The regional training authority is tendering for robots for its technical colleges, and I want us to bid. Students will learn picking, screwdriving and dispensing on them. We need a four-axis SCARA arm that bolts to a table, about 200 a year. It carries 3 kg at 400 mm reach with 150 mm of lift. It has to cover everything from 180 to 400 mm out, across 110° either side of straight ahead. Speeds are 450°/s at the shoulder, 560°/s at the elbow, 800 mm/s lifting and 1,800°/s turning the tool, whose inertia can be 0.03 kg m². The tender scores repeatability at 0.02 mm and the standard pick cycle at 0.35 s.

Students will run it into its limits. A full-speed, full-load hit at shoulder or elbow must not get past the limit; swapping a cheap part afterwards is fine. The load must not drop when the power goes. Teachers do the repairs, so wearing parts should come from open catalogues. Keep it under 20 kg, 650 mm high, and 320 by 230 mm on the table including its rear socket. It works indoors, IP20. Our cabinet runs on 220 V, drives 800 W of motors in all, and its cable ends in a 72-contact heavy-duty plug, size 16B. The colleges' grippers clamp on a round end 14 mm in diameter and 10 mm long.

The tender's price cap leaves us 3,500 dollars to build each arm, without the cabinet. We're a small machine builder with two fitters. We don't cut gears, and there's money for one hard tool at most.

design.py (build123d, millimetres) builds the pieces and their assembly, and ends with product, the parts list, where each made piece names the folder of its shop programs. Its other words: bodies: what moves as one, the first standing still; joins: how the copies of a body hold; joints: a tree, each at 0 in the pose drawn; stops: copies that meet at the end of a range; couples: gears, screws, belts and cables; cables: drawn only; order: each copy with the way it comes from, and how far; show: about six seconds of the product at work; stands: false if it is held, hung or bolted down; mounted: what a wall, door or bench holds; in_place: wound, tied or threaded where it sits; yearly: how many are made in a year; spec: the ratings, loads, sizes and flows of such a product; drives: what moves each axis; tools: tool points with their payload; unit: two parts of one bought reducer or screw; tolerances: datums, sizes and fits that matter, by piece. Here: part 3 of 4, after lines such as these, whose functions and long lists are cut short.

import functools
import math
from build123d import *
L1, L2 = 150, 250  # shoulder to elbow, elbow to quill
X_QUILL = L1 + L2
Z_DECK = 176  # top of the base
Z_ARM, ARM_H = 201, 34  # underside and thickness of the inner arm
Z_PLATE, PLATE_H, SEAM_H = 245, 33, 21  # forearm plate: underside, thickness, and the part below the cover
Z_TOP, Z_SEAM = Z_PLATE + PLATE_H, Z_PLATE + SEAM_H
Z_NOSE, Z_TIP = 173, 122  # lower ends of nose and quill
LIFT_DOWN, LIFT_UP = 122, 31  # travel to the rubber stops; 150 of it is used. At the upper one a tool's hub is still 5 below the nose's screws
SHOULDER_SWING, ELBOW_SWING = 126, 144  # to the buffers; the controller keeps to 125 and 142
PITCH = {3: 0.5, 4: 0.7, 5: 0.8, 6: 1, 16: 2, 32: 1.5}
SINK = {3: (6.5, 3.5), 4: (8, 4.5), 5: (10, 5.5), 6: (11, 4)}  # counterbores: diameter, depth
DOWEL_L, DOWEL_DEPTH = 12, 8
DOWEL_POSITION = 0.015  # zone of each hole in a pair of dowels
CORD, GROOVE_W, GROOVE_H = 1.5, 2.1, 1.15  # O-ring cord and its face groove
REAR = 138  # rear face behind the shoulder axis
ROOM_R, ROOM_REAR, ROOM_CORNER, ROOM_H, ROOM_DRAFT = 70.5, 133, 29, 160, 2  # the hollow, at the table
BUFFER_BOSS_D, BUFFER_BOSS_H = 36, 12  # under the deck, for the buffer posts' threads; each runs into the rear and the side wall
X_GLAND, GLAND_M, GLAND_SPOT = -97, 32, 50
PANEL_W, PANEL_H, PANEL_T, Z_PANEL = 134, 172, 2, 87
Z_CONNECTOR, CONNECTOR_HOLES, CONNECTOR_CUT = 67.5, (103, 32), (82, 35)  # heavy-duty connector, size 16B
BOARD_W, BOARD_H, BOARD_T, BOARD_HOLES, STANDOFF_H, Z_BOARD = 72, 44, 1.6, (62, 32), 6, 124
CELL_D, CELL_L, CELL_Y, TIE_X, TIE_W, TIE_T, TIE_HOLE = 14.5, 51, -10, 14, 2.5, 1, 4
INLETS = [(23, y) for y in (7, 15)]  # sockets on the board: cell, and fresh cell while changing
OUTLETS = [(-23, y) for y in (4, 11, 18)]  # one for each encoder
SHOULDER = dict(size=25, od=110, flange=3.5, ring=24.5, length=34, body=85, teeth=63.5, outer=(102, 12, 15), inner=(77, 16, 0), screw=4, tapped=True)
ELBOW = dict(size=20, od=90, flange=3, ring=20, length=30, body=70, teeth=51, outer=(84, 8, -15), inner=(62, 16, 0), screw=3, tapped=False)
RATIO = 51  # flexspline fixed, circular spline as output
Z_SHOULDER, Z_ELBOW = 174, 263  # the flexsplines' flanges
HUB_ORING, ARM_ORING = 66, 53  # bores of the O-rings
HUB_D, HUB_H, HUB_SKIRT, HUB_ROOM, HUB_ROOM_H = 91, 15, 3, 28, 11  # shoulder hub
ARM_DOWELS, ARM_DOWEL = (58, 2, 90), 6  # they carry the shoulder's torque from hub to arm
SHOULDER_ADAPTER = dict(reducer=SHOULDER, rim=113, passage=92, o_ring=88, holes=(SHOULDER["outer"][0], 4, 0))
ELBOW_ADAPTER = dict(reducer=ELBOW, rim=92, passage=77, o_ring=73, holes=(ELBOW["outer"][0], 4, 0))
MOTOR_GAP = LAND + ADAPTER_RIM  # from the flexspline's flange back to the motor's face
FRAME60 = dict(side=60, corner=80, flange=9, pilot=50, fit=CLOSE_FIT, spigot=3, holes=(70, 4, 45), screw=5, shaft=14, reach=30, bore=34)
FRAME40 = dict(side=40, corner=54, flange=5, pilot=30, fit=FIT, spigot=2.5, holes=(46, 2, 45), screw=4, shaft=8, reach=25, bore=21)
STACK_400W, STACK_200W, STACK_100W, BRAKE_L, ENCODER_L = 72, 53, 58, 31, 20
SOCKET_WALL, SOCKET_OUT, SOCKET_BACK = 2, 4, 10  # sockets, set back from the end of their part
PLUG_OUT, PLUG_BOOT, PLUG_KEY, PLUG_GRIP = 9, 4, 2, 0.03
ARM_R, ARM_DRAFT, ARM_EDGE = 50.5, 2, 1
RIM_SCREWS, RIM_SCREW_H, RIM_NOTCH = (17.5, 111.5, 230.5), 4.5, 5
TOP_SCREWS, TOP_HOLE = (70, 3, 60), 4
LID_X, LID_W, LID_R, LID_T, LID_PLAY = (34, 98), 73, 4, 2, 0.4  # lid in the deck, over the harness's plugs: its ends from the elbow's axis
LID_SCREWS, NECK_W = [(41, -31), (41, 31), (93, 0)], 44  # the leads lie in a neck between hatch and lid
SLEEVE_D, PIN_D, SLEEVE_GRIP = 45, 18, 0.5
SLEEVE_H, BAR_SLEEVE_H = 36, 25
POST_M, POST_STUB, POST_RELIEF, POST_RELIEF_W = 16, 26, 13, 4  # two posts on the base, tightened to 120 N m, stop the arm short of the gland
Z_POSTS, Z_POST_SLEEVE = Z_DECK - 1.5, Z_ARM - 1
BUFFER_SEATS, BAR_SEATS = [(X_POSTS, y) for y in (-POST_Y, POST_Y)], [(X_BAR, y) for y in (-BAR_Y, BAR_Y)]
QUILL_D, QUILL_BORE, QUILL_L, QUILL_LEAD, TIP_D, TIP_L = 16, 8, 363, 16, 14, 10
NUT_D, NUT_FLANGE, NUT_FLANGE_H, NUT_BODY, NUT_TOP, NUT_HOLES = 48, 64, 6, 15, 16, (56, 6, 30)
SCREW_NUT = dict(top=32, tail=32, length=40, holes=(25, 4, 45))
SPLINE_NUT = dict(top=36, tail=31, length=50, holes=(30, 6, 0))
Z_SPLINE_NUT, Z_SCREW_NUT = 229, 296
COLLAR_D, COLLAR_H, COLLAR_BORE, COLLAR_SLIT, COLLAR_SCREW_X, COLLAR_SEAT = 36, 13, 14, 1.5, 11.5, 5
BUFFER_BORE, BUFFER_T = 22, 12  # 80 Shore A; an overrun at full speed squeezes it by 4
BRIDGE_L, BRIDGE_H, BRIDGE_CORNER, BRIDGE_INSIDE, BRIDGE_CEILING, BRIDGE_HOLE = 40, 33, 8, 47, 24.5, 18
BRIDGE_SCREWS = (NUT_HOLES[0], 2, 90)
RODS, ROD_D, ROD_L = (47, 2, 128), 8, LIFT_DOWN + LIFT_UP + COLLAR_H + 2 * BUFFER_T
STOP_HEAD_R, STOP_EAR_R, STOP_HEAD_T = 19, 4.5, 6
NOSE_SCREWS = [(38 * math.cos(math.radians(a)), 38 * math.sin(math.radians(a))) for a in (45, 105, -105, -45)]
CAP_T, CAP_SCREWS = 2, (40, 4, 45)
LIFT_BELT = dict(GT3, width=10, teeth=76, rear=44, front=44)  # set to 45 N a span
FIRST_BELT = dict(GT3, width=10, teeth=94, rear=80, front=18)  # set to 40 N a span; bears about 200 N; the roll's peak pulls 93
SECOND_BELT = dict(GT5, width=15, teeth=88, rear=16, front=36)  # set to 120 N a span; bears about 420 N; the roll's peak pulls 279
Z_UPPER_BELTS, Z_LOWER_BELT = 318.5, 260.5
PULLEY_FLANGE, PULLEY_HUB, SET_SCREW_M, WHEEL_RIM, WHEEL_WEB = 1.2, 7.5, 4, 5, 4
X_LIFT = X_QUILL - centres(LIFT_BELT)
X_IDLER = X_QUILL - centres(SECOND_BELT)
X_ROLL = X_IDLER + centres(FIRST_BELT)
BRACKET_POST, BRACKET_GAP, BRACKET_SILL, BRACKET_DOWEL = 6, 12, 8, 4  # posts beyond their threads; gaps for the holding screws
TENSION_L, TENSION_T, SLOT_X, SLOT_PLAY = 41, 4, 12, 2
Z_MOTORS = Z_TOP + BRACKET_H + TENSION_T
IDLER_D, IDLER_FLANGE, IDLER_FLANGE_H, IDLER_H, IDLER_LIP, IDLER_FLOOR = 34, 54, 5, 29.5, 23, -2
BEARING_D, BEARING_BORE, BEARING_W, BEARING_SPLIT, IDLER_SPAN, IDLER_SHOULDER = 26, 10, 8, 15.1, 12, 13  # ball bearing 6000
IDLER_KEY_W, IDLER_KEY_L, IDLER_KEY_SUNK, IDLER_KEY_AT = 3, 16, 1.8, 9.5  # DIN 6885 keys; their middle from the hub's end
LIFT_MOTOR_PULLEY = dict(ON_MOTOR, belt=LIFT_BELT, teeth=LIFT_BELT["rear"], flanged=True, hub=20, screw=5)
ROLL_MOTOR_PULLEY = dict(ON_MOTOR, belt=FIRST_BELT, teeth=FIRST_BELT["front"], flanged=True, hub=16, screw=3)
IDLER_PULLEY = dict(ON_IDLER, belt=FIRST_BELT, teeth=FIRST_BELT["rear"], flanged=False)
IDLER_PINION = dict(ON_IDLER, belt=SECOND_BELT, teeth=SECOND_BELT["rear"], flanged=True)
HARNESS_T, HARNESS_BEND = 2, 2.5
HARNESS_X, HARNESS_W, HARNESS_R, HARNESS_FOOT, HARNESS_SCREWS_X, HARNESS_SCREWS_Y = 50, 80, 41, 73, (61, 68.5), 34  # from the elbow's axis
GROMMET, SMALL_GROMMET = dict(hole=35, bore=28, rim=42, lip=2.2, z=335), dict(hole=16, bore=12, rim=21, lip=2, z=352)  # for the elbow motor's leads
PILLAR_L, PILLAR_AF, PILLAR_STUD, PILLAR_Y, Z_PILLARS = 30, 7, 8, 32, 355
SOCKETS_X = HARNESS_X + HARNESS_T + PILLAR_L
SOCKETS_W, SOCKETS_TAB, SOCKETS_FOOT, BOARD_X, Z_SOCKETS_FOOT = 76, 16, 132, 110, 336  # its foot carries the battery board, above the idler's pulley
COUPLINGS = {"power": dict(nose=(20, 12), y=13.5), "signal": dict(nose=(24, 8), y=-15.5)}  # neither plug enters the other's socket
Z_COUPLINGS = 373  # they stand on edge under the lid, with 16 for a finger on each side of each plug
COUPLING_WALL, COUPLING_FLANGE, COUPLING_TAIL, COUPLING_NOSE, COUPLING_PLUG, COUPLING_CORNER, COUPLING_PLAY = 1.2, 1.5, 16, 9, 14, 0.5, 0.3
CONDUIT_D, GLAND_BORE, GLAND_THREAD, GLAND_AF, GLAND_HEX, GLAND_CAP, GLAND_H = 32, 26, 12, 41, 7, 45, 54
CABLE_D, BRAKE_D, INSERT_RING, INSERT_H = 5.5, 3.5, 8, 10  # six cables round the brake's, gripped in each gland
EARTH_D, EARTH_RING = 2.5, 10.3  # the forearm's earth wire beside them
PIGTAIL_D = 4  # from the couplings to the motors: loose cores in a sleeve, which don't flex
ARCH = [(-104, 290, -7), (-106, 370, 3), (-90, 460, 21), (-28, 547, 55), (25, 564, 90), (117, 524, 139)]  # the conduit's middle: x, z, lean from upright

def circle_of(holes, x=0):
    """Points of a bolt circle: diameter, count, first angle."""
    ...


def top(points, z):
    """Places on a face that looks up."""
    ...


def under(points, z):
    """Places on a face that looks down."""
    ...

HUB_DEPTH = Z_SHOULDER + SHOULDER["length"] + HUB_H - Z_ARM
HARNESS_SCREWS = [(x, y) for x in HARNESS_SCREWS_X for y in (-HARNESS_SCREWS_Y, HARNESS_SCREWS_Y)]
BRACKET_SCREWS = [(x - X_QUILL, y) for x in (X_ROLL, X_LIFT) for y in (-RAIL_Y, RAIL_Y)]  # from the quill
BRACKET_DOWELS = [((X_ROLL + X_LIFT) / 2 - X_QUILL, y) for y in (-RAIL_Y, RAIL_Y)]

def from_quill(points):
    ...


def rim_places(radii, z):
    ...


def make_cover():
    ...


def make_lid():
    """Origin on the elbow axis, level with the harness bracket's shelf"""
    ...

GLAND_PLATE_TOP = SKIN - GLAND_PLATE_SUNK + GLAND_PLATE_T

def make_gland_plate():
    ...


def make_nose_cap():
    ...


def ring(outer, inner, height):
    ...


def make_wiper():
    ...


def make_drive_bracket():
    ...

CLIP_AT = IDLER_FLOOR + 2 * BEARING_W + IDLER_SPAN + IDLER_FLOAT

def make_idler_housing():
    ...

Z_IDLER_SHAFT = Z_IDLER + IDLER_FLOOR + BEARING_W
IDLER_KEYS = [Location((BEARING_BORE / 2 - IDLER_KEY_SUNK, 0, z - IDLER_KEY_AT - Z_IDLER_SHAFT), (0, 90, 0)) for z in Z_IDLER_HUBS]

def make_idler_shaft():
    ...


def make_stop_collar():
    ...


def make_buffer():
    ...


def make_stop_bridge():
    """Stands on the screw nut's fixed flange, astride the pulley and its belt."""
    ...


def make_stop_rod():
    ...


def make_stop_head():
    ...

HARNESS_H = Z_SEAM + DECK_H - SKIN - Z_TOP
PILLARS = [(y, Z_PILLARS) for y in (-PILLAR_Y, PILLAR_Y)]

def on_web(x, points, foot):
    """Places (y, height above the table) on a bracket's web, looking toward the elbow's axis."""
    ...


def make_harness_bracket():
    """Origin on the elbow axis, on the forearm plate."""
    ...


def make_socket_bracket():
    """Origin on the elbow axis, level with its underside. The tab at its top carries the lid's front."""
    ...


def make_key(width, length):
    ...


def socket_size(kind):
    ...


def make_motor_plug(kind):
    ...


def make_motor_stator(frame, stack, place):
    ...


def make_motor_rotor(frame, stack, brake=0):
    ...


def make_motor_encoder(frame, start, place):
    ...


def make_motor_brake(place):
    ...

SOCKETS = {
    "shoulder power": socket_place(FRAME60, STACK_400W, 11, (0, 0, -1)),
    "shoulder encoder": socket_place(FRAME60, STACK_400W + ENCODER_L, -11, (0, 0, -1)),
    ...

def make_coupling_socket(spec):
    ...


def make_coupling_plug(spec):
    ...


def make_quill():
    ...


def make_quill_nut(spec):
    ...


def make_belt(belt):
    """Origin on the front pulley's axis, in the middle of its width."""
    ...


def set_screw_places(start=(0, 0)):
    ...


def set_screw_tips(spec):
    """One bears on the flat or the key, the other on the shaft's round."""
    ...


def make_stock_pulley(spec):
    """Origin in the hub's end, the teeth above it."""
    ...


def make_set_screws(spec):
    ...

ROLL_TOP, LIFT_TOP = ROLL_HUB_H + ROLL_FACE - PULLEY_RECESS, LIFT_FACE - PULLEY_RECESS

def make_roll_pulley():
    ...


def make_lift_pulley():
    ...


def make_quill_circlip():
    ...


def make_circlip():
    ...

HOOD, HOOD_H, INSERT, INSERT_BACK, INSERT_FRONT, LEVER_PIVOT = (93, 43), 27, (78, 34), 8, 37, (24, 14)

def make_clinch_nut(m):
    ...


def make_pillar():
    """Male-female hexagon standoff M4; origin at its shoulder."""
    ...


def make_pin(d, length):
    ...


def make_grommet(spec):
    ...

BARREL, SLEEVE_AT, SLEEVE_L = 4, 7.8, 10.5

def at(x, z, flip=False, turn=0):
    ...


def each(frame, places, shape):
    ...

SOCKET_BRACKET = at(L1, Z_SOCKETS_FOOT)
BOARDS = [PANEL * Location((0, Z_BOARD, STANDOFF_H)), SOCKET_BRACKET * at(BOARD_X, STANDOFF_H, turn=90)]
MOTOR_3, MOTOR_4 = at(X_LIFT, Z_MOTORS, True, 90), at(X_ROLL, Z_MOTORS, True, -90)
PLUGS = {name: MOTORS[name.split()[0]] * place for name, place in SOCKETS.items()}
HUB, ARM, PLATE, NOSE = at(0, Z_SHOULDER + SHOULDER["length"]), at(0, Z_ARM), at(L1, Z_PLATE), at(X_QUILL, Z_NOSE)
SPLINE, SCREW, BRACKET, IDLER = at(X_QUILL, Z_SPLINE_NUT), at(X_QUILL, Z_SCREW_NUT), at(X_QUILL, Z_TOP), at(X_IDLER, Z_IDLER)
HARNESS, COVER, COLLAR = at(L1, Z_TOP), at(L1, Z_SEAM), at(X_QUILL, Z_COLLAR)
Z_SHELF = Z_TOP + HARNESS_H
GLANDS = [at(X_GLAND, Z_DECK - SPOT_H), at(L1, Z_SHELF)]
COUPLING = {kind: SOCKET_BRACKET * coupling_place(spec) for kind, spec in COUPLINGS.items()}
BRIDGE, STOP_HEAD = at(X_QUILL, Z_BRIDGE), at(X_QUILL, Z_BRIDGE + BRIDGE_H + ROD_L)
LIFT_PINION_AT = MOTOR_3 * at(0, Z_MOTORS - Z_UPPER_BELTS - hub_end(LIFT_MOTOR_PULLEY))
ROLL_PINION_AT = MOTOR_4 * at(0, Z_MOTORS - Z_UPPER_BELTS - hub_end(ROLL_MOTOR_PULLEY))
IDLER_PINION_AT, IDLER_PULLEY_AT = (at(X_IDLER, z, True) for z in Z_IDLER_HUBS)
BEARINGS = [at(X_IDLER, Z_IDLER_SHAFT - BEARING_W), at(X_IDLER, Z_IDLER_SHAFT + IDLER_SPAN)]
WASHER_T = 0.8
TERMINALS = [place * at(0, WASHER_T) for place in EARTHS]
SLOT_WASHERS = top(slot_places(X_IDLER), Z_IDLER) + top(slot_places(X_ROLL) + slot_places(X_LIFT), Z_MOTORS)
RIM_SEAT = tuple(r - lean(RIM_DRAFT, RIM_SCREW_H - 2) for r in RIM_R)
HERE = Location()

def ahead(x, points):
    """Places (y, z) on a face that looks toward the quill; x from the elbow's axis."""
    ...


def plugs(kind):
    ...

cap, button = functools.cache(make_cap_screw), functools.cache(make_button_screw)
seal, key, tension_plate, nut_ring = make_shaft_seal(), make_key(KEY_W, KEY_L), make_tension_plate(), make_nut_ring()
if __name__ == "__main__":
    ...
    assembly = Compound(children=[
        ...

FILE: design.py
        *each(PLATE, top(from_quill(NOSE_SCREWS), PLATE_H - SINK[4][1]), cap(4, 35)),  # Nose screw
        NOSE * make_wiper(),  # Wiper-1
        NOSE * at(0, -CAP_T) * make_nose_cap(),  # Nose cap-1
        *each(NOSE, under(circle_of(CAP_SCREWS), -CAP_T), cap(4, 10, low=True)),  # Nose cap screw
        SPLINE * nut_ring,  # Spline nut ring-1
        SPLINE * make_quill_nut(SPLINE_NUT),  # Spline nut-1
        *each(SPLINE, top(circle_of(NUT_HOLES), NUT_FLANGE_H), cap(4, 12)),  # Spline nut screw
        SPLINE * at(0, NUT_TOP) * make_roll_pulley(),  # Roll pulley-1
        *each(SPLINE, top(circle_of(SPLINE_NUT["holes"]), NUT_TOP + ROLL_TOP - SINK[4][1]), cap(4, 25)),  # Roll pulley screw
        # idler
        *each(HERE, [at(X_IDLER, Z_TOP), at(X_ROLL, Z_MOTORS - TENSION_T), at(X_LIFT, Z_MOTORS - TENSION_T)], tension_plate),  # Tension plate
        *each(HERE, SLOT_WASHERS, ring(9, 4.3, WASHER_T)),  # Tension washer
        *each(HERE, [place * at(0, WASHER_T) for place in SLOT_WASHERS], cap(4, 12)),  # Tension screw
        IDLER * make_idler_housing(),  # Idler housing-1
        *each(IDLER, top(circle_of(FRAME40["holes"]), IDLER_FLANGE_H), cap(4, 10)),  # Idler screw
        *each(HERE, BEARINGS, ring(BEARING_D, BEARING_SPLIT, BEARING_W)),  # Idler bearing outer ring
        *each(HERE, BEARINGS, ring(BEARING_SPLIT, BEARING_BORE, BEARING_W)),  # Idler bearing inner ring
        IDLER * at(0, CLIP_AT) * make_circlip(),  # Circlip-1
        at(X_IDLER, Z_IDLER_SHAFT) * make_idler_shaft(),  # Idler shaft-1
        *each(at(X_IDLER, Z_IDLER_SHAFT), IDLER_KEYS, make_key(IDLER_KEY_W, IDLER_KEY_L)),  # Idler key
        IDLER_PINION_AT * make_stock_pulley(IDLER_PINION),  # Idler pinion-1
        IDLER_PINION_AT * make_set_screws(IDLER_PINION),  # Idler pinion set screws-1
        IDLER_PULLEY_AT * make_stock_pulley(IDLER_PULLEY),  # Idler pulley-1
        IDLER_PULLEY_AT * make_set_screws(IDLER_PULLEY),  # Idler pulley set screws-1
        at(X_QUILL, Z_LOWER_BELT) * make_belt(SECOND_BELT),  # Second roll belt-1
        # quill and screw nut
        BRACKET * make_drive_bracket(),  # Drive bracket-1
        *each(BRACKET, top(BRACKET_DOWELS, -DOWEL_L / 2), make_pin(BRACKET_DOWEL, DOWEL_L)),  # Dowel
        *each(BRACKET, top(BRACKET_SCREWS, BRACKET_SILL), cap(5, 16)),  # Bracket screw
        at(X_QUILL, Z_TIP) * make_quill(),  # Quill-1
        SCREW * nut_ring,  # Screw nut ring-1
        SCREW * make_quill_nut(SCREW_NUT),  # Screw nut-1
        *each(SCREW, top([(x, y) for x, y in circle_of(NUT_HOLES) if abs(x) > BRIDGE_L / 2], NUT_FLANGE_H), cap(4, 12)),  # Screw nut screw
        SCREW * at(0, NUT_TOP) * make_lift_pulley(),  # Lift pulley-1
        *each(SCREW, top(circle_of(SCREW_NUT["holes"]), NUT_TOP + LIFT_TOP - SINK[4][1]), cap(4, 16)),  # Lift pulley screw
        # lift stops
        BRIDGE * make_stop_bridge(),  # Stop bridge-1
        *each(BRIDGE, top(circle_of(BRIDGE_SCREWS), BRIDGE_H), cap(4, 45)),  # Bridge screw
        *each(BRIDGE, top(circle_of(RODS), BRIDGE_H), make_stop_rod()),  # Stop rod
        *each(BRIDGE, under(circle_of(RODS), BRIDGE_CEILING + SINK[4][1]), cap(4, 12)),  # Rod screw
        STOP_HEAD * make_stop_head(),  # Stop head-1
        *each(STOP_HEAD, top(circle_of(RODS), STOP_HEAD_T), button(4, 16)),  # Stop head screw
        *each(HERE, [BRIDGE * at(0, BRIDGE_H), STOP_HEAD * at(0, -BUFFER_T)], make_buffer()),  # Buffer
        COLLAR * make_stop_collar(),  # Stop collar-1
        COLLAR * Location((COLLAR_SCREW_X, COLLAR_SEAT, COLLAR_H / 2), (-90, 0, 0)) * cap(4, 12),  # Collar screw-1
        COLLAR * at(0, COLLAR_H) * make_quill_circlip(),  # Quill circlip-1
        # roll and lift motors
        MOTOR_4 * make_motor_stator(FRAME40, STACK_100W, SOCKETS["roll power"]),  # Roll motor stator-1
        MOTOR_4 * make_motor_rotor(FRAME40, STACK_100W, BRAKE_L),  # Roll motor rotor-1
        MOTOR_4 * make_motor_brake(SOCKETS["roll brake"]),  # Roll brake-1
        MOTOR_4 * make_motor_encoder(FRAME40, STACK_100W + BRAKE_L, SOCKETS["roll encoder"]),  # Roll motor encoder-1
        *each(MOTOR_4, under(circle_of(FRAME40["holes"]), -FRAME40["flange"]), cap(4, 10)),  # Roll motor screw
        ROLL_PINION_AT * make_stock_pulley(ROLL_MOTOR_PULLEY),  # Roll motor pulley-1
        ROLL_PINION_AT * make_set_screws(ROLL_MOTOR_PULLEY),  # Roll motor set screws-1
        at(X_ROLL, Z_UPPER_BELTS) * make_belt(FIRST_BELT),  # First roll belt-1
        MOTOR_3 * make_motor_stator(FRAME40, STACK_100W, SOCKETS["lift power"]),  # Lift motor stator-1
        MOTOR_3 * make_motor_rotor(FRAME40, STACK_100W, BRAKE_L),  # Lift motor rotor-1
        MOTOR_3 * make_motor_brake(SOCKETS["lift brake"]),  # Lift brake-1
        MOTOR_3 * make_motor_encoder(FRAME40, STACK_100W + BRAKE_L, SOCKETS["lift encoder"]),  # Lift motor encoder-1
        *each(MOTOR_3, under(circle_of(FRAME40["holes"]), -FRAME40["flange"]), cap(4, 10)),  # Lift motor screw
        LIFT_PINION_AT * make_stock_pulley(LIFT_MOTOR_PULLEY),  # Lift motor pulley-1
        LIFT_PINION_AT * make_set_screws(LIFT_MOTOR_PULLEY),  # Lift motor set screws-1
        at(X_QUILL, Z_UPPER_BELTS) * make_belt(LIFT_BELT),  # Lift belt-1
        # harness and cover
        *each(HERE, plugs("power"), make_motor_plug("power")),  # Motor plug
        *each(HERE, plugs("encoder"), make_motor_plug("encoder")),  # Encoder plug
        *each(HERE, plugs("brake"), make_motor_plug("brake")),  # Brake plug
        HARNESS * make_harness_bracket(),  # Harness bracket-1
        *each(HARNESS, top(HARNESS_SCREWS, HARNESS_T), cap(4, 8)),  # Harness bracket screw
        *each(HARNESS, under(circle_of(TOP_SCREWS) + LID_SCREWS, HARNESS_H - HARNESS_T), make_clinch_nut(3)),  # Shelf nut
        *each(HARNESS, on_web(HARNESS_X, PILLARS, Z_TOP), make_clinch_nut(4)),  # Web nut
        *each(HERE, ahead(HARNESS_X + HARNESS_T, [(0, GROMMET["z"])]), make_grommet(GROMMET)),  # Grommet
        *each(HERE, ahead(HARNESS_X + HARNESS_T, PILLARS), make_pillar()),  # Pillar
        SOCKET_BRACKET * make_socket_bracket(),  # Socket bracket-1
        *each(HERE, ahead(SOCKETS_X + HARNESS_T, PILLARS), button(4, 8)),  # Socket bracket screw
        *each(HERE, ahead(SOCKETS_X + HARNESS_T, [(0, SMALL_GROMMET["z"])]), make_grommet(SMALL_GROMMET)),  # Small grommet
        COUPLING["power"] * make_coupling_socket(COUPLINGS["power"]),  # Harness power socket-1
        COUPLING["power"] * make_coupling_plug(COUPLINGS["power"]),  # Harness power plug-1
        COUPLING["signal"] * make_coupling_socket(COUPLINGS["signal"]),  # Harness signal socket-1
        COUPLING["signal"] * make_coupling_plug(COUPLINGS["signal"]),  # Harness signal plug-1
        COVER * make_cover(),  # Cover-1
        *each(COVER, rim_places(RIM_SEAT, RIM_SCREW_H), button(4, 10)),  # Rim screw
        GLANDS[1] * make_gland_plate(),  # Gland plate-1
        *each(GLANDS[1], top(circle_of(TOP_SCREWS), GLAND_PLATE_TOP), button(3, 10)),  # Top screw
        GLANDS[1] * make_lid(),  # Lid-1
        *each(GLANDS[1], top(LID_SCREWS, LID_T), button(3, 6)),  # Lid screw
    ])


# ---- The product
def copies(name, count, first=1):
    return [f"{name}-{k}" for k in range(first, first + count)]


def one(*names):
    return [f"{name}-1" for name in names]


def made(name, material, finish, **more):
    return {name: {"folder": name.lower().replace(" ", "_"), "material": material, "finish": finish, **more}}


def bought(name, material, finish, grams, **more):
    return {"bought": name, "material": material, "finish": finish, "grams": grams, **more}


def threads(points, m, start, end, male=False):
    return [{"male": male, "d": m, "pitch": PITCH[m], "from": [x, y, start], "to": [x, y, end]} for x, y in points]


def dowel_holes(points, d, z):
    """A pair of reamed holes, held to their places; z lies within their depth."""
    return {"features": [{"at": [x, y, z], "d": d, "size": "H7", "position": DOWEL_POSITION} for x, y in points]}


def reducer_pieces(joint, spec, torque, grams):
    name, m = f"strain wave reducer, hat type {spec['size']} with crossed roller bearing and Oldham coupling, 50 to 1, {torque} N m", spec["screw"]
    flange = threads(circle_of(spec["outer"]), m, spec["flange"], spec["flange"] + 16) if spec["tapped"] else []
    return {f"{joint} flexspline": bought(name, "alloy steel", "blackened steel", grams[0]),
            f"{joint} bearing ring": bought(name, "bearing steel", "bright steel" if spec is SHOULDER else "blackened steel", grams[1], threads=flange),
            f"{joint} circular spline": bought(name, "bearing steel", "blackened steel", grams[2], threads=threads(circle_of(spec["inner"]), m, spec["length"], spec["length"] - 12)),
            f"{joint} wave generator": bought(name, "bearing steel", "bright steel", grams[3])}


def motor_pieces(joint, name, frame, grams):
    end = threads([(0, 0)], 5, frame["reach"], frame["reach"] - 14) if frame is FRAME60 else []
    return {f"{joint} motor stator": bought(name, "aluminium, electrical steel and copper", "black paint", grams[0]),
            f"{joint} motor rotor": bought(name, "steel", "bright steel", grams[1], threads=end),
            f"{joint} motor encoder": bought(name, "PBT-GF30", "dark grey plastic", grams[2])}


def pulley_name(teeth, belt):
    return f"timing pulley round-tooth GT {belt['pitch']} mm, {teeth} teeth, {belt['width']} mm belt"


def pulley_pieces(pulley, screws, spec, grams):
    name, tips = f"{pulley_name(spec['teeth'], spec['belt'])}, bore {spec['bore']}{' with keyway' * spec['keyed']}", set_screw_tips(spec)

    def radial(male, starts, ends):
        return [{"male": male, "d": SET_SCREW_M, "pitch": PITCH[SET_SCREW_M], "from": list(a.position), "to": list(b.position)} for a, b in zip(set_screw_places(starts), set_screw_places(ends))]

    return {pulley: bought(name, "aluminium 6061", "aluminium", grams, threads=radial(False, [spec["bore"] / 2] * 2, [spec["hub"] / 2] * 2)),
            screws: bought(name, "steel 45H", "black steel", 0.5, threads=radial(True, tips, [r + spec["screw"] for r in tips]))}


def nut_pulley_piece(belt, grams):
    return bought(f"{pulley_name(belt['front'], belt)}, no flanges, bored and drilled to order", "aluminium 6061", "aluminium", grams)


def belt_piece(belt, grams):
    pitch, width, teeth = belt["pitch"], belt["width"], belt["teeth"]
    return bought(f"timing belt round-tooth GT {pitch} mm, {width} wide, endless, {pitch * teeth} long, {teeth} teeth", "rubber", "black rubber", grams, flexible=True)


def sleeve_piece(height, grams):
    return bought(f"polyurethane rubber spring, 95 Shore A, {SLEEVE_D} x {PIN_D - SLEEVE_GRIP} x {height}", "polyurethane rubber", "black rubber", grams)


def hinge(name, on, moves, x, z, **more):
    return {"name": name, "type": "hinge", "on": on, "moves": moves, "at": [x, 0, z], "axis": [0, 0, 1], **more}


def put(names, way=None, travel=0):
    return {"put": names, "from": list(way), "travel": travel} if way else {"put": names}


ABOVE, BELOW, AHEAD, BEHIND, LEFT, RIGHT = (0, 0, 1), (0, 0, -1), (1, 0, 0), (-1, 0, 0), (0, 1, 0), (0, -1, 0)


def motor_parts(joint):
    return one(f"{joint} motor stator", f"{joint} motor rotor", f"{joint} motor encoder")


def reducer_parts(joint):
    return one(f"{joint} flexspline", f"{joint} bearing ring", f"{joint} circular spline")


def arm_drive(joint, k, back, front, key_side):
    """A servo with its adapter and wave generator, built on the bench."""
    return {"group": f"{joint.lower()} drive", "steps": [
        put(one(f"{joint} adapter")), put([f"Shaft seal-{k}"], back, 15), put(motor_parts(joint), back, 35), put(copies(f"{joint} motor screw", 4), back, 100),
        put([f"Key-{k}"], key_side, 10), put(one(f"{joint} wave generator"), front, 20), put([f"Generator washer-{k}"], front, 12), put([f"Generator screw-{k}"], front, 28),
        put(one(f"{joint} O-ring"), front, 25)]}


def belt_drive(joint, k, parts):
    return {"group": f"{joint.lower()} drive", "steps": [
        put([f"Tension plate-{k}"]), put(parts, ABOVE, 30), put(copies(f"{joint} motor screw", 2), ABOVE, 120), put(one(f"{joint} motor pulley", f"{joint} motor set screws"), BELOW, 25)]}


def earthing(k, way, fastener, travel=15):
    return [put(names, way, travel) for names in ([f"Earth washer-{k}"], [f"Earth terminal-{k}", f"Earth terminal sleeve-{k}"], [fastener])]


def battery_board(k, way):
    return {"group": f"battery board {k}", "steps": [put([f"Battery board-{k}"]), put([f"Battery-{k}"], way, 10), {"put": copies("Cable tie", 2, 2 * k - 1), "in_place": "tied"}]}


def through_opening(kind):
    """A plug of the harness comes down through the lid's opening, then forward into its socket."""
    return {"put": one(f"Harness {kind} plug"), "path": [[-COUPLING_NOSE - 2, 0, 0], [0, 0, 45]]}


# Electrics. The drives, the two-channel stop circuit and all supplies are in the controller's own cabinet, on 220 V single phase.
#   Motor rail: three-phase, 220 V, one servo drive an axis. Shoulder 2.8 A (8.4 peak), elbow 1.6 A (4.8), lift and roll 1.1 A (3.3) each,
#     each by a flexible 4 x 0.5 mm2 cable with its earth core, from 10 A contacts of the rear connector to the motor's power plug.
#   Encoder rail: 5 V, 0.15 A each, from the same drives, by a shielded cable of three pairs (5 V, data, battery) to each encoder plug.
#   Brake rail: 24 V, 0.6 A, from a relay that the lift and roll drives' brake outputs switch in series, by 2 x 0.25 mm2 to both brake plugs; the stop circuit cuts it and the motor rail.
#   A stop or a trip shorts each motor through its drive's braking resistors, and the controller slows an axis toward its limit. An axis that has lost its zero only jogs.
#   Battery rails: 3.6 V, 0.1 mA an encoder. The cell in the base feeds the shoulder encoder's battery pair at the connector's insert. The cell in the forearm
#     feeds the pairs of the other three where their leads leave the signal socket, on the motors' side: they keep their counts with the harness's plugs drawn.
#   Earth: from the insert's earth contacts, a 1.5 mm2 wire each to the rear panel, the base and the forearm's harness bracket.
#   The fuses of the first three rails are in the cabinet, each cell's is in its lead.
#   The conduit's harness is made up on the bench, with both glands and the gland plate, before its contacts are pushed into their housings. At the forearm it ends in
#     two plugs: power (three motors, both brakes on one pair, and earth, 15 poles) and signal (three encoders and their shields, 20 poles). They are gripped through the lid's opening;
#     with them drawn and the gland plate off, the cover lifts right off.
#     At the base its crimp contacts pass the gland's hole and click into the connector's insert.
def through(body, place, local=(0, 0, 0), way=(0, 0, 1)):
    """A point and a direction given in a piece's own frame."""
    start = (place * Location(local)).position
    return [body, list(start), list((place * Location(Vector(local) + Vector(way))).position - start)]


def contact(y, z, way=1):
    return ["base", [-REAR - PANEL_T + INSERT_BACK, y, Z_CONNECTOR + z], [way, 0, 0]]


def at_plug(body, name):
    return through(body, PLUGS[name], (socket_size(name.split()[1])[0] / 2 + PLUG_BOOT, 0, PLUG_OUT / 2), (-1, 0, 0))


def arch(out=0.0, y=0.0):
    """The way through the conduit, out from its middle line and to the side."""
    ways = [(X_GLAND, Z_DECK + GLAND_H - 20, 0), *ARCH, (L1, Z_SHELF + GLAND_H - 20, 180)]
    return [["base" if x < -ARM_R else "arm" if x < L1 else "forearm", [x - out * math.cos(a), y, z + out * math.sin(a)], [math.sin(a), 0, math.cos(a)]] for x, z, a in ((x, z, math.radians(a)) for x, z, a in ways)]


def at_terminal(body, k):
    return through(body, TERMINALS[k], (SLEEVE_AT + SLEEVE_L, 0, BARREL / 2), (-1, 0, 0))


def hanging(y, z):
    """From a contact down into the slack that lets the rear panel be drawn off."""
    return [contact(y, z), ["base", [-REAR + 33, y, Z_CONNECTOR + z - 23], [0.3, 0, -1]], ["base", [-REAR + 60, y, Z_CONNECTOR + z - 47], [1, 0, 0]]]


def via_conduit(pin, out, y):
    """From a contact to the inside of the forearm."""
    rise = [["base", [-REAR + 85, pin[0], Z_CONNECTOR + pin[1] - 20], [0, 0, 1]], ["base", [X_GLAND - out, y, Z_DECK - 35], [0, 0, 1]]]
    return [*hanging(*pin), *rise, *arch(out, y), ["forearm", [L1 + out, y, Z_SHELF - 4], [0, 0, -1]]]


def at_coupling(kind, pole, tail=False, way=1):
    """A pole, as (y, z) from the coupling's middle: on the back of its plug, or on the socket's tail."""
    return through("forearm", COUPLING[kind], (pole[1], pole[0], -COUPLING_TAIL if tail else COUPLING_FLANGE + COUPLING_PLUG), (0, 0, -way))


def in_forearm(x, y, z, way):
    """x from the elbow's axis."""
    return ["forearm", [L1 + x, y, z], list(way)]


def to_coupling(kind, pin, seat, pole, level):
    """Through the conduit, round a loop under the shelf that lets the plug be lifted out, and through the web's notch."""
    side = math.copysign(1, COUPLINGS[kind]["y"])
    loop = [([-18, 5, level / 2], [-1, 0.2, min(level, 0) / 18]), ([-31, 20, level], [0, 1, 0]), ([-15, 35, level], [1, 0, 0])]
    return [*via_conduit(pin, *seat), *[in_forearm(x, side * y, Z_LOOPS + z, (a, side * b, c)) for (x, y, z), (a, b, c) in loop],
            in_forearm(HARNESS_X - 4, COUPLINGS[kind]["y"] + pole[0], Z_COUPLINGS + pole[1], AHEAD), at_coupling(kind, pole)]


def to_forearm(name, finish, pin, angle, pole, level, onward):
    """A cable through the conduit, at an angle round the brake's, and the lead from its coupling to the motor."""
    d, seat = (BRAKE_D, (0, 0)) if angle is None else (CABLE_D, circle_of((2 * INSERT_RING, 1, angle))[0])
    kind = "signal" if name.endswith("encoder") else "power"
    return [{"d": d, "finish": finish, "through": to_coupling(kind, pin, seat, pole, level)},
            {"d": min(d, PIGTAIL_D), "finish": finish, "through": [at_coupling(kind, pole, True), *onward, at_plug("forearm", name)]}]


def turn_back(kind, pole, y, z):
    """From a socket's tail in a half circle, and back through the small grommet at (y, z) from its middle."""
    start, end, tail = Vector(0, COUPLINGS[kind]["y"] + pole[0], Z_COUPLINGS + pole[1]), Vector(0, y, SMALL_GROMMET["z"] + z), SOCKETS_X + COUPLING_TAIL
    middle, across = (start + end) / 2, end - start
    return [in_forearm(tail + across.length / 2, middle.Y, middle.Z, across.normalized()), in_forearm(tail, y, end.Z, BEHIND), in_forearm(SOCKETS_X - 1, y, end.Z, BEHIND)]


def through_grommet(y, z, way):
    return in_forearm(HARNESS_X + HARNESS_T / 2, y, GROMMET["z"] + z, way)


def beside_motors(side, x, high, rise=0.3):
    return in_forearm(x, side * (FRAME40["side"] / 2 + SOCKET_OUT + PLUG_OUT / 2), Z_COUPLINGS + high, (1, 0, rise))


def cell_lead(body, board):
    end, (x, y) = (CELL_L / 2, CELL_Y, BOARD_T + CELL_D / 2), INLETS[0]
    return {"d": CELL_WIRE, "finish": BATTERY, "through": [through(body, board, end, AHEAD), through(body, board, (end[0] + 7, CELL_Y + 7, end[2] + 4), (0, 1, 0.9)),
                                                           through(body, board, (x + 5, y - 2, end[2] + 7), (-1, 0.5, -0.2)), through(body, board, (x, y, BOARD_T), BELOW)]}


def to_signal_socket(outlet, pole):
    """From the forearm's battery board to the battery pair of an encoder's lead."""
    x, y, z = SOCKETS_X + COUPLING_TAIL, COUPLINGS["signal"]["y"] + pole[0], Z_COUPLINGS + pole[1]
    return {"d": CELL_WIRE, "finish": BATTERY, "through": [through("forearm", BOARDS[1], (*outlet, BOARD_T)), in_forearm(x + 7, y - 3, z - 6.5, (0.1, 0.4, 1)), at_coupling("signal", pole, True, -1)]}


Z_LOOPS, CELL_WIRE = Z_COUPLINGS - 3, 1.8

EARTH_POLE, ELBOW_POWER_POLE, ELBOW_SIGNAL_POLE = (-4, -7), (-3, 7), (1, 8)
POWER, SIGNAL, THIN, EARTH, BATTERY = "orange plastic", "green plastic", "black plastic", "yellow plastic", "red plastic"
LEADS = [
    {"d": CONDUIT_D, "finish": "black plastic", "through": arch()},
    {"d": CABLE_D, "finish": POWER, "through": [*hanging(-12, -10), at_plug("base", "shoulder power")]},
    {"d": CABLE_D, "finish": SIGNAL, "through": [*hanging(12, -10), at_plug("base", "shoulder encoder")]},
    *to_forearm("elbow power", POWER, (18, 0), 30, ELBOW_POWER_POLE, 3, [*turn_back("power", ELBOW_POWER_POLE, 2.4, -1.5), through_grommet(10, -4.5, (-1, -0.1, -0.5))]),
    *to_forearm("elbow encoder", SIGNAL, (-18, 0), -30, ELBOW_SIGNAL_POLE, 3, [*turn_back("signal", ELBOW_SIGNAL_POLE, -2.4, -1.5), through_grommet(-11, 4.5, (-1, 0, 0.1))]),
    *to_forearm("roll power", POWER, (6, 0), 90, (-3, 0), -3, [beside_motors(-1, SOCKETS_FOOT + 4, 9, 0.2)]),
    *to_forearm("roll encoder", SIGNAL, (-6, 0), -90, (1, 0), -3, [beside_motors(-1, SOCKETS_FOOT - 8, 17, 0.9), in_forearm(SOCKETS_FOOT - 1, -31, Z_COUPLINGS + 47, ABOVE)]),
    *to_forearm("lift power", POWER, (12, 9), 150, (3, -7), -9, [beside_motors(1, SOCKETS_FOOT + 4, -2)]),
    *to_forearm("lift encoder", SIGNAL, (-12, 9), -150, (1, -8), -9,
                [in_forearm(BOARD_X - 2, -15, Z_COUPLINGS - 8, AHEAD), in_forearm(BOARD_X + 11, -1, Z_COUPLINGS - 5, (0.1, 1, 0.4)), beside_motors(1, SOCKETS_FOOT + 8, 22, 0.7)]),
    *to_forearm("lift brake", THIN, (0, 9), None, (4, 3), 8, [beside_motors(1, SOCKETS_FOOT + 4, 11)]),
    # the roll brake's lead shares the lift brake's two contacts in the power socket
    {"d": BRAKE_D, "finish": THIN, "through": [at_coupling("power", (4, 8), True), in_forearm(SOCKETS_FOOT - 14, 0, Z_COUPLINGS + 19, (0.5, -1, 0.4)), at_plug("forearm", "roll brake")]},
    {"d": EARTH_D, "finish": EARTH, "through": [contact(-24, -12), ["base", [-REAR + 20, -22, Z_CONNECTOR - 26], [0, 0.4, -1]], at_terminal("base", 0)]},
    {"d": EARTH_D, "finish": EARTH, "through": to_coupling("power", (-33, 0), (EARTH_RING, 0), EARTH_POLE, -13)},
    {"d": EARTH_D, "finish": EARTH, "through": [at_coupling("power", EARTH_POLE, True), *turn_back("power", EARTH_POLE, -2.2, 2.5), in_forearm(HARNESS_X + 12, 19, Z_PILLARS + 2, (-0.6, 1, 0)),
                                                at_terminal("forearm", 1)]},
    {"d": EARTH_D, "finish": EARTH, "through": [*hanging(33, 0), ["base", [-REAR + 83, 35, Z_CONNECTOR - 20], [0, 0, 1]], ["base", [X_GLAND, 35, ROOM_H - 30], [0, 0, 1]], at_terminal("base", 2)]},
    cell_lead("base", BOARDS[0]), cell_lead("forearm", BOARDS[1]),
    {"d": CELL_WIRE, "finish": BATTERY, "through": [through("base", BOARDS[0], (*OUTLETS[0], BOARD_T)), through("base", BOARDS[0], (OUTLETS[0][0], -BOARD_H / 2 - 4, 26), RIGHT), contact(OUTLETS[0][0], 12, -1)]},
    *[to_signal_socket(outlet, (-3, z)) for outlet, z in zip(OUTLETS, (8, 0, -8))],
]

QUILL_SET = f"ball screw spline {QUILL_D}, lead {QUILL_LEAD}, {QUILL_L} long, ends ground to order, with rotary screw nut"
SPLINE_SET = f"rotary ball spline nut {QUILL_D} in its support bearing"  # sold with the quill and matched to it, but fitted apart from it
CONNECTOR_SET = "heavy-duty bulkhead connector 16B with two levers, 72 contacts and earth, 10 A 250 V"
GLAND_SET = "swivelling conduit gland M32 x 1.5 for corrugated conduit 32, with strain relief for eight cables"
LIFT_MOTOR = "AC servo motor 40 frame, 100 W, 220 V, 0.32 N m, 3000 rpm rated and 5000 at most, absolute encoder, spring-applied brake 24 V 0.35 N m"
ROLL_MOTOR = f"{LIFT_MOTOR}, sockets reversed"
OUTSIDE_SCREWS = ["Rim screw", "Top screw", "Panel screw", "Connector screw", "Bottom screw", "Bonding screw", "Lid screw", "Arm screw"]
SCREW_FINISH = {**dict.fromkeys(OUTSIDE_SCREWS, "stainless steel"), "Elbow reducer screw": "nickel"}

product = {
    "name": "Four-axis SCARA robot",
    "yearly": 200,
    "pieces": {
        # The three castings are solution treated, quenched and aged to T6, 75 HB or more, before they are milled
        **made("Base", "aluminium A356", "white paint", threads=threads(BUFFER_SEATS, POST_M, Z_POSTS, ROOM_H - BUFFER_BOSS_H)),
        **made("Inner arm", "aluminium A356", "white paint"),
        **made("Forearm plate", "aluminium A356", "white paint"),
        **made("Cover", "ABS V0", "white paint"),
        **made("Rear panel", "steel DC01", "light grey paint"),
        **made("Bottom plate", "aluminium 5052-H32", "aluminium"),
        **made("Harness bracket", "steel DC01", "zinc steel"),
        **made("Socket bracket", "aluminium 5052-H32", "aluminium"),
        **made("Gland plate", "aluminium 6061-T6", "white paint"),
        **made("Lid", "aluminium 5052-H32", "white paint"),
        **made("Buffer post", "alloy steel 42CrMo4", "blackened steel", threads=threads([(0, 0)], POST_M, -POST_RELIEF_W, -POST_STUB, male=True)),
        **made("Buffer bar", "aluminium 7075-T6", "aluminium"),
        **made("Tension plate", "mild steel S235", "zinc steel"),
        **made("Shoulder adapter", "aluminium 6061-T6", "aluminium"),
        **made("Elbow adapter", "aluminium 6061-T6", "aluminium"),
        **made("Shoulder hub", "aluminium 6061-T6", "aluminium"),
        **made("Nose", "aluminium 6061-T6", "aluminium"),
        **made("Nose cap", "aluminium 5052-H32", "aluminium"),
        **made("Drive bracket", "aluminium 6061-T6", "aluminium"),
        **made("Idler housing", "aluminium 6061-T6", "aluminium"),
        **made("Idler shaft", "steel C45", "bright steel"),
        **made("Stop collar", "steel C45", "blackened steel"),
        **made("Buffer", "rubber NBR", "black rubber"),
        **made("Stop bridge", "aluminium 6061-T6", "aluminium"),
        **made("Stop rod", "aluminium 6061-T6", "aluminium"),
        **made("Stop head", "aluminium 5052-H32", "aluminium"),
        **made("Wiper", "felt", "grey felt"),
        **made("Battery board", "FR4", "green plastic"),
        **reducer_pieces("Shoulder", SHOULDER, 39, (120, 480, 480, 130)),
        **reducer_pieces("Elbow", ELBOW, 25, (70, 280, 290, 80)),
        **motor_pieces("Shoulder", "AC servo motor 60 frame, 400 W, 220 V, 1.27 N m, 3000 rpm rated and 5000 at most, absolute encoder", FRAME60, (780, 330, 90)),
        **motor_pieces("Elbow", "AC servo motor 60 frame, 200 W, 220 V, 0.64 N m, 3000 rpm rated and 5000 at most, absolute encoder", FRAME60, (540, 220, 90)),
        **motor_pieces("Roll", ROLL_MOTOR, FRAME40, (300, 130, 40)),
        "Roll brake": bought(ROLL_MOTOR, "steel", "black paint", 180),
        **motor_pieces("Lift", LIFT_MOTOR, FRAME40, (300, 130, 40)),
        "Lift brake": bought(LIFT_MOTOR, "steel", "black paint", 180),
        "Quill": bought(QUILL_SET, "bearing steel", "dark steel", 388),
        "Screw nut": bought(QUILL_SET, "bearing steel", "bright steel", 240, threads=threads(circle_of(SCREW_NUT["holes"]), 4, NUT_TOP, NUT_TOP - 9)),
        "Screw nut ring": bought(QUILL_SET, "bearing steel", "grey steel", 140),
        "Spline nut": bought(SPLINE_SET, "bearing steel", "bright steel", 230, threads=threads(circle_of(SPLINE_NUT["holes"]), 4, NUT_TOP, NUT_TOP - 9)),
        "Spline nut ring": bought(SPLINE_SET, "bearing steel", "grey steel", 140),
        **pulley_pieces("Lift motor pulley", "Lift motor set screws", LIFT_MOTOR_PULLEY, 52),
        **pulley_pieces("Roll motor pulley", "Roll motor set screws", ROLL_MOTOR_PULLEY, 8),
        **pulley_pieces("Idler pulley", "Idler pulley set screws", IDLER_PULLEY, 75),
        **pulley_pieces("Idler pinion", "Idler pinion set screws", IDLER_PINION, 22),
        "Roll pulley": nut_pulley_piece(SECOND_BELT, 108),
        "Lift pulley": nut_pulley_piece(LIFT_BELT, 29),
        "Lift belt": belt_piece(LIFT_BELT, 5),
        "First roll belt": belt_piece(FIRST_BELT, 6.2),
        "Second roll belt": belt_piece(SECOND_BELT, 25),
        "Idler bearing outer ring": {"bought": "BEARING 6000"},
        "Idler bearing inner ring": {"bought": "BEARING 6000"},
        "Circlip": bought("bore circlip DIN 472 26 x 1.2, groove 27.2 x 1.3", "spring steel", "blackened spring steel", 1.6, flexible=True),
        "Quill circlip": bought("shaft circlip DIN 471 14 x 1, groove 13.4 x 1.1", "spring steel", "blackened spring steel", 0.65, flexible=True),
        "Idler key": bought("parallel key DIN6885 A 3 x 3 x 16, steel C45", "steel C45", "bright steel", 1.1),
        "Key": bought("parallel key DIN6885 A 5 x 5 x 12, steel C45", "steel C45", "bright steel", 2.1),
        "Generator washer": bought("large or penny washer ISO7093 M5, 15 x 1, zinc steel", "mild steel", "zinc steel", 1.2),
        "Shaft seal": bought("rotary shaft seal 14 x 24 x 6, type A, nbr", "rubber", "black rubber", 4),
        **{f"{name} O-ring": {"bought": f"ORING {bore}x{CORD}"} for name, bore in (("Shoulder", SHOULDER_ADAPTER["o_ring"]), ("Hub", HUB_ORING), ("Elbow", ELBOW_ADAPTER["o_ring"]), ("Arm", ARM_ORING))},
        "Connector housing": bought(CONNECTOR_SET, "aluminium A380", "#5d6463 paint", 105),
        "Connector seal": bought(CONNECTOR_SET, "rubber", "black rubber", 5),
        "Connector insert": bought(CONNECTOR_SET, "PC", "#cfcbb4 plastic", 110),
        "Connector lever": bought(CONNECTOR_SET, "mild steel", "zinc steel", 26),
        "Gland": bought(GLAND_SET, "PA6", "black plastic", 45, threads=threads([(0, 0)], GLAND_M, 0, -GLAND_THREAD, male=True)),
        "Gland insert": bought(GLAND_SET, "rubber", "black rubber", 4),
        "Grommet": bought("rubber grommet for a 35 mm hole, 35 x 28, 2 mm panel", "rubber", "black rubber", 5.3, flexible=True),
        "Small grommet": bought("rubber grommet for a 16 mm hole, 16 x 12, 2 mm panel", "rubber", "black rubber", 1, flexible=True),
        "Buffer sleeve": sleeve_piece(SLEEVE_H, 56),
        "Elbow buffer sleeve": sleeve_piece(BAR_SLEEVE_H, 39),
        "Pillar": bought("male-female hexagon standoff M4 x 30 + 8, 7 across flats, brass", "brass", "nickel", 11,
                         threads=threads([(0, 0)], 4, 0, -PILLAR_STUD, male=True) + threads([(0, 0)], 4, PILLAR_L, PILLAR_L - PILLAR_STUD)),
        "Nose cap screw": bought("low head socket cap screw DIN 7984 M4 x 10, stainless", "stainless steel", "stainless steel", 1.6, threads=threads([(0, 0)], 4, 0, -10, male=True)),
        "Motor plug": bought("keyed servo power plug, right-angled, 4 poles, 9 A 250 V", "PBT-GF30", "black plastic", 5),
        "Encoder plug": bought("keyed servo encoder plug, right-angled, 7 poles, 1 A", "PBT-GF30", "black plastic", 4),
        "Brake plug": bought("keyed servo brake plug, right-angled, 2 poles, 1 A", "PBT-GF30", "black plastic", 3),
        "Harness power socket": bought("keyed wire-to-wire socket, snap-in for a 2 mm panel, 15 poles, 9 A 600 V", "pa66", "natural white nylon", 6),
        "Harness power plug": bought("keyed wire-to-wire plug, 15 poles, 9 A 600 V", "pa66", "natural white nylon", 6),
        "Harness signal socket": bought("keyed wire-to-wire socket, snap-in for a 2 mm panel, 20 poles, 3 A", "pa66", "black plastic", 5),
        "Harness signal plug": bought("keyed wire-to-wire plug, 20 poles, 3 A", "pa66", "black plastic", 5),
        "Battery": bought("lithium thionyl chloride cell ER14505, 3.6 V 2.6 Ah, not rechargeable, with fuse, lead and plug", "steel", "blue plastic", 20),
        "Cable tie": bought("cable tie 2.5 x 100, nylon, 80 N", "pa66", "natural white nylon", 0.3, flexible=True),
        "Earth terminal": bought("crimp ring terminal M4, blue, 1.5-2.5 mm2", "copper, tinned", "tin", 0.74),
        "Earth terminal sleeve": bought("crimp ring terminal M4, blue, 1.5-2.5 mm2", "pvc", "blue plastic", 0.09),
        "Table bolt": bought("hexagon socket cap screw M10 x 40, stainless, drawn to the table's face", "stainless steel", "stainless steel", 35),
        # The screws of drives, pulleys and stops, the buffer posts and the earth screw go in with thread locker
        # The reducers' screws are class 12.9, tightened to 2 N m (M3) and 4.5 N m (M4): the elbow's flange then holds 190 N m
        **{name: {"bought": size, **({"finish": SCREW_FINISH[name]} if name in SCREW_FINISH else {})} for size, names in {
            "ISO4762 M5x16": ["Shoulder motor screw", "Elbow motor screw", "Arm screw", "Generator screw", "Bracket screw"],
            "ISO4762 M4x45": ["Bridge screw"],
            "ISO4762 M4x35": ["Nose screw"],
            "ISO4762 M4x25": ["Shoulder reducer screw", "Roll pulley screw"],
            "ISO4762 M4x20": ["Hub screw"],
            "ISO4762 M4x16": ["Lift pulley screw"],
            "ISO4762 M4x12": ["Spline nut screw", "Screw nut screw", "Tension screw", "Collar screw", "Rod screw", "Shoulder adapter screw"],
            "ISO4762 M4x10": ["Idler screw", "Roll motor screw", "Lift motor screw"],
            "ISO4762 M4x8": ["Harness bracket screw", "Earth screw"],
            "ISO4762 M3x30": ["Elbow reducer screw"],
            "ISO4762 M3x16": ["Elbow output screw"],
            "ISO4762 M3x12": ["Elbow adapter screw"],
            "ISO7380 M6x16": ["Buffer bar screw"],
            "ISO7380 M4x16": ["Stop head screw"],
            "ISO7380 M4x10": ["Rim screw"],
            "ISO7380 M4x8": ["Panel screw", "Bottom screw", "Connector screw", "Bonding screw", "Socket bracket screw"],
            "ISO7380 M3x10": ["Top screw"],
            "ISO7380 M3x6": ["Board screw", "Lid screw"],
            "ISO7089 M4": ["Tension washer", "Earth washer"],
            "ISO10511 M4": ["Earth nut"],
            "ISO2338 4x12": ["Dowel"],
            "ISO2338 6x12": ["Arm dowel"],
            "STUD M4x12": ["Earth stud"],
            "STANDOFF M3x6": ["Standoff"],
            "CLINCH M4": ["Panel nut", "Web nut"],
            "CLINCH M3": ["Shelf nut"]}.items() for name in names},
    },
    "tolerances": {
        "Shoulder hub": dowel_holes(circle_of(ARM_DOWELS), ARM_DOWEL, HUB_H - DOWEL_DEPTH / 2),
        "Inner arm": dowel_holes(circle_of(ARM_DOWELS), ARM_DOWEL, HUB_DEPTH + DOWEL_DEPTH / 2),
        "Forearm plate": dowel_holes(from_quill(BRACKET_DOWELS), BRACKET_DOWEL, PLATE_H - DOWEL_DEPTH / 2),
        "Drive bracket": dowel_holes(BRACKET_DOWELS, BRACKET_DOWEL, DOWEL_DEPTH / 2),
    },
    "bodies": {
        "base": ["Base-1"],
        "arm": one("Inner arm", "Shoulder circular spline", "Shoulder hub", "Hub O-ring", "Elbow circular spline", "Arm O-ring") + copies("Hub screw", 16) + copies("Arm screw", 8) + copies("Arm dowel", 2)
        + copies("Elbow output screw", 16),
        "forearm": one("Forearm plate", "Elbow adapter", "Elbow motor stator", "Elbow motor encoder", "Elbow flexspline", "Elbow bearing ring", "Elbow O-ring", "Nose", "Wiper", "Nose cap", "Spline nut ring",
                       "Idler housing", "Circlip", "Second roll belt", "First roll belt", "Lift belt", "Drive bracket", "Screw nut ring", "Roll motor stator", "Roll motor encoder", "Lift motor stator",
                       "Lift motor encoder", "Lift brake", "Roll brake", "Stop bridge", "Stop head", "Harness bracket", "Harness power socket", "Harness power plug", "Harness signal socket",
                       "Harness signal plug", "Grommet", "Small grommet", "Socket bracket", "Cover", "Gland plate", "Lid", "Buffer bar")
        + copies("Motor plug", 3, 2) + copies("Encoder plug", 3, 2) + copies("Brake plug", 2) + copies("Standoff", 4, 5) + copies("Board screw", 4, 5) + copies("Cable tie", 2, 3) + ["Elbow buffer sleeve-1"]
        + [f"{name}-2" for name in ("Battery board", "Battery", "Shaft seal", "Gland", "Gland insert", "Earth stud", "Earth washer", "Earth terminal", "Earth terminal sleeve", "Earth nut")]
        + [copy for name, count in {"Elbow motor screw": 4, "Elbow adapter screw": 4, "Elbow reducer screw": 8, "Nose screw": 4, "Nose cap screw": 4, "Spline nut screw": 6, "Tension plate": 3,
                                    "Tension washer": 12, "Tension screw": 12, "Idler screw": 2, "Idler bearing outer ring": 2, "Dowel": 2, "Bracket screw": 4, "Screw nut screw": 4, "Roll motor screw": 2,
                                    "Lift motor screw": 2, "Bridge screw": 2, "Stop rod": 2, "Rod screw": 2, "Stop head screw": 2, "Buffer": 2, "Harness bracket screw": 4, "Shelf nut": 6, "Rim screw": 6,
                                    "Top screw": 3, "Lid screw": 3, "Web nut": 2, "Pillar": 2, "Socket bracket screw": 2, "Buffer bar screw": 2}.items() for copy in copies(name, count)],
        "spline nut": one("Spline nut", "Roll pulley") + copies("Roll pulley screw", 6),
        "quill": one("Quill", "Stop collar", "Collar screw", "Quill circlip"),
        "screw nut": one("Screw nut", "Lift pulley") + copies("Lift pulley screw", 4),
        "idler": one("Idler shaft", "Idler pinion", "Idler pinion set screws", "Idler pulley", "Idler pulley set screws") + copies("Idler bearing inner ring", 2) + copies("Idler key", 2),
        "shoulder rotor": one("Shoulder motor rotor", "Shoulder wave generator", "Key", "Generator washer", "Generator screw"),
        "elbow rotor": one("Elbow motor rotor", "Elbow wave generator") + ["Key-2", "Generator washer-2", "Generator screw-2"],
        "lift rotor": one("Lift motor rotor", "Lift motor pulley", "Lift motor set screws"),
        "roll rotor": one("Roll motor rotor", "Roll motor pulley", "Roll motor set screws"),
    },
    "joins": [
        *[[copy, "Rear panel-1", "press"] for copy in copies("Panel nut", 5) + copies("Standoff", 4) + ["Earth stud-1"]],
        *[[copy, "Harness bracket-1", "press"] for copy in copies("Shelf nut", 5) + copies("Web nut", 2) + ["Earth stud-2"]],
        *[[copy, "Socket bracket-1", "press"] for copy in copies("Standoff", 4, 5) + ["Shelf nut-6"]],
        *[[sleeve, pin, "press"] for sleeve, pin in zip(copies("Buffer sleeve", 2) + ["Elbow buffer sleeve-1"], copies("Buffer post", 2) + ["Buffer bar-1"])],
        *[[copy, "Forearm plate-1", "press"] for copy in copies("Dowel", 2)],
        *[[copy, "Shoulder hub-1", "press"] for copy in copies("Arm dowel", 2)],
        *[[copy, "Idler shaft-1", "press"] for copy in copies("Idler bearing inner ring", 2)],
        ["Shaft seal-1", "Shoulder adapter-1", "press"], ["Shaft seal-2", "Elbow adapter-1", "press"],
        *[[f"{plug}-{k}", f"{joint} motor {part}-1", "press"] for k, joint in enumerate(["Shoulder", "Elbow", "Roll", "Lift"], 1) for plug, part in (("Motor plug", "stator"), ("Encoder plug", "encoder"))],
        ["Brake plug-1", "Roll brake-1", "press"], ["Brake plug-2", "Lift brake-1", "press"],
        *[[f"Harness {kind} plug-1", f"Harness {kind} socket-1", "press"] for kind in COUPLINGS],
        *[[f"Harness {kind} socket-1", "Socket bracket-1", "snap"] for kind in COUPLINGS],
        ["Stop collar-1", "Quill-1", "clamp"], ["Quill circlip-1", "Quill-1", "snap"],
        ["Buffer-1", "Stop bridge-1", "glue"], ["Buffer-2", "Stop head-1", "glue"],
        *[[copy, f"Battery-{k}", "tie"] for k in (1, 2) for copy in copies("Cable tie", 2, 2 * k - 1)],
        ["Circlip-1", "Idler housing-1", "snap"],
        ["Grommet-1", "Harness bracket-1", "snap"], ["Small grommet-1", "Socket bracket-1", "snap"],
    ],
    # Each range holds with the other joints at 0. With shoulder and elbow both far round to one side the forearm would meet the conduit or a post's sleeve,
    # and the controller bars that corner
    "joints": [
        hinge("shoulder", "base", "arm", 0, Z_ARM, range=[-SHOULDER_SWING, SHOULDER_SWING]),
        hinge("elbow", "arm", "forearm", L1, Z_PLATE, range=[-ELBOW_SWING, ELBOW_SWING]),
        hinge("roll", "forearm", "spline nut", X_QUILL, Z_SPLINE_NUT, range=[-360, 360]),
        {"name": "lift", "type": "slide", "on": "spline nut", "moves": "quill", "at": [X_QUILL, 0, Z_SPLINE_NUT], "axis": [0, 0, 1], "range": [-LIFT_DOWN, LIFT_UP]},
        hinge("shoulder rotor", "base", "shoulder rotor", 0, Z_SHOULDER - MOTOR_GAP),
        hinge("elbow rotor", "forearm", "elbow rotor", L1, Z_ELBOW + MOTOR_GAP),
        hinge("screw nut", "forearm", "screw nut", X_QUILL, Z_SCREW_NUT),
        hinge("lift rotor", "forearm", "lift rotor", X_LIFT, Z_MOTORS),
        hinge("idler", "forearm", "idler", X_IDLER, Z_IDLER_SHAFT),
        hinge("roll rotor", "forearm", "roll rotor", X_ROLL, Z_MOTORS),
    ],
    "stops": [{"joint": "lift", "at": -LIFT_DOWN, "between": ["Stop collar-1", "Buffer-1"]}, {"joint": "lift", "at": LIFT_UP, "between": ["Stop collar-1", "Buffer-2"]},
              *[{"joint": "shoulder", "at": side * SHOULDER_SWING, "between": ["Inner arm-1", sleeve]} for side, sleeve in zip((-1, 1), copies("Buffer sleeve", 2))],
              *[{"joint": "elbow", "at": side * ELBOW_SWING, "between": ["Elbow buffer sleeve-1", "Inner arm-1"]} for side in (-1, 1)]],
    "couples": [
        {"follows": "shoulder rotor", "drive": "shoulder", "ratio": RATIO, "between": one("Shoulder wave generator", "Shoulder circular spline"), "unit": True},
        {"follows": "elbow rotor", "drive": "elbow", "ratio": -RATIO, "between": one("Elbow wave generator", "Elbow flexspline"), "unit": True},
        {"follows": "screw nut", "drive": "lift", "ratio": -360 / QUILL_LEAD, "between": one("Screw nut", "Quill"), "unit": True},
        {"follows": "lift rotor", "drive": "screw nut", "between": one("Lift motor pulley", "Lift pulley"), "belt": "Lift belt-1"},
        {"follows": "idler", "drive": "roll", "between": one("Idler pinion", "Roll pulley"), "belt": "Second roll belt-1"},
        {"follows": "roll rotor", "drive": "idler", "between": one("Roll motor pulley", "Idler pulley"), "belt": "First roll belt-1"},
    ],
    "drives": [
        {"joint": "shoulder", "by": motor_parts("Shoulder")[:2], "rated": 39, "peak": 98, "speed": 450},
        {"joint": "elbow", "by": motor_parts("Elbow")[:2], "rated": 22, "peak": 56, "speed": 560},
        {"joint": "lift", "by": motor_parts("Lift")[:2], "rated": 110, "peak": 330, "speed": 800, "brake": True, "with": "roll"},
        {"joint": "roll", "by": motor_parts("Roll")[:2], "rated": 3, "peak": 8, "speed": 1800, "brake": True},
    ],
    "tools": [{"on": "Quill-1", "at": [X_QUILL, 0, Z_TIP], "payload_kg": 3}],
    "cables": LEADS,
    "order": [
        put(["Base-1"]),
        put(reducer_parts("Shoulder"), ABOVE, 40), put(copies("Shoulder reducer screw", 12), BELOW, 190),
        arm_drive("Shoulder", 1, BELOW, ABOVE, BEHIND), put(["@shoulder drive"], BELOW, 215), put(copies("Shoulder adapter screw", 4), BELOW, 175),
        put(["Hub O-ring-1"], ABOVE, 10), put(["Shoulder hub-1"], ABOVE, 10), put(copies("Hub screw", 16), ABOVE, 30),
        put(copies("Arm dowel", 2), ABOVE, 10), put(["Inner arm-1"], ABOVE, 30), put(copies("Arm screw", 8), ABOVE, 25), put(["Arm O-ring-1"], ABOVE, 10),
        {"group": "elbow", "steps": [put(["Forearm plate-1"]), put(copies("Dowel", 2), ABOVE, 10), put(reducer_parts("Elbow"), BELOW, 25), put(copies("Elbow reducer screw", 8), BELOW, 45),
                                     put(["Buffer bar-1"], BELOW, 5), put(copies("Buffer bar screw", 2), BELOW, 25), put(["Elbow buffer sleeve-1"], BELOW, 30)]},
        put(["@elbow"], ABOVE, 20), put(copies("Elbow output screw", 16), BELOW, 45),
        arm_drive("Elbow", 2, ABOVE, BELOW, AHEAD), put(["@elbow drive"], ABOVE, 50), put(copies("Elbow adapter screw", 4), ABOVE, 90),
        put(["Motor plug-2", "Encoder plug-2"], AHEAD, 8),
        {"group": "harness bracket", "steps": [put(["Harness bracket-1"]), put(copies("Shelf nut", 5), BELOW, 5), put(copies("Web nut", 2), BEHIND, 5), put(["Grommet-1"], AHEAD, 8),
                                               put(["Earth stud-2"], BEHIND, 15), *earthing(2, AHEAD, "Earth nut-2")]},
        put(["@harness bracket"], ABOVE, 80), put(copies("Harness bracket screw", 4), ABOVE, 125),
        {"group": "nose", "steps": [put(["Nose-1"]), put(one("Spline nut ring", "Spline nut"), ABOVE, 60), put(copies("Spline nut screw", 6), ABOVE, 30),
                                    put(["Roll pulley-1"], ABOVE, 10), put(copies("Roll pulley screw", 6), ABOVE, 35)]},
        put(["@nose"], BELOW, 30), put(copies("Nose screw", 4), ABOVE, 45),
        {"group": "idler shaft", "steps": [put(["Idler shaft-1"]), put(one("Idler bearing inner ring", "Idler bearing outer ring"), BELOW, 40),
                                           put(["Idler bearing inner ring-2", "Idler bearing outer ring-2"], ABOVE, 40)]},
        {"group": "idler", "steps": [put(["Idler housing-1"]), put(["@idler shaft"], ABOVE, 60), put(["Circlip-1"], ABOVE, 30), put(["Tension plate-1"], BELOW, 35), put(copies("Idler screw", 2), ABOVE, 55),
                                     put(["Idler key-1"], AHEAD, 10), put(one("Idler pinion", "Idler pinion set screws"), BELOW, 30)]},
        put(["@idler"], ABOVE, 35), {"put": ["Second roll belt-1"], "in_place": "wound"}, put(copies("Tension washer", 4), ABOVE, 55), put(copies("Tension screw", 4), ABOVE, 65),
        put(["Idler key-2"], AHEAD, 10), put(one("Idler pulley", "Idler pulley set screws"), ABOVE, 22),
        battery_board(2, ABOVE),
        {"group": "socket bracket", "steps": [put(["Socket bracket-1"]), put(copies("Standoff", 4, 5), BELOW, 10), put(["Shelf nut-6"], BELOW, 5), put(["Small grommet-1"], AHEAD, 8),
                                              put(["@battery board 2"], AHEAD, 50), put(copies("Board screw", 4, 5), ABOVE, 15), put(one("Harness power socket", "Harness signal socket"), BEHIND, 20)]},
        put(copies("Pillar", 2), AHEAD, 12), put(["@socket bracket"], AHEAD, 10), put(copies("Socket bracket screw", 2), AHEAD, 55),
        put(["Drive bracket-1"], ABOVE, 60), put(copies("Bracket screw", 4), ABOVE, 65),
        # The quill is run up and down through both nuts before the screw nut's screws are tightened.
        put(one("Quill", "Screw nut", "Screw nut ring"), ABOVE, 215), put(copies("Screw nut screw", 4), ABOVE, 200),
        put(["Lift pulley-1"], ABOVE, 180), put(copies("Lift pulley screw", 4), ABOVE, 185),
        put(["Wiper-1"], BELOW, 60), put(["Nose cap-1"], BELOW, 55), put(copies("Nose cap screw", 4), BELOW, 65),
        belt_drive("Roll", 2, motor_parts("Roll") + ["Roll brake-1"]), put(["@roll drive"], ABOVE, 30), {"put": ["First roll belt-1"], "in_place": "wound"},
        put(copies("Tension washer", 4, 5), ABOVE, 115), put(copies("Tension screw", 4, 5), ABOVE, 125),
        belt_drive("Lift", 3, motor_parts("Lift") + ["Lift brake-1"]), put(["@lift drive"], ABOVE, 140), {"put": ["Lift belt-1"], "in_place": "wound"},
        put(copies("Tension washer", 4, 9), ABOVE, 115), put(copies("Tension screw", 4, 9), ABOVE, 125),
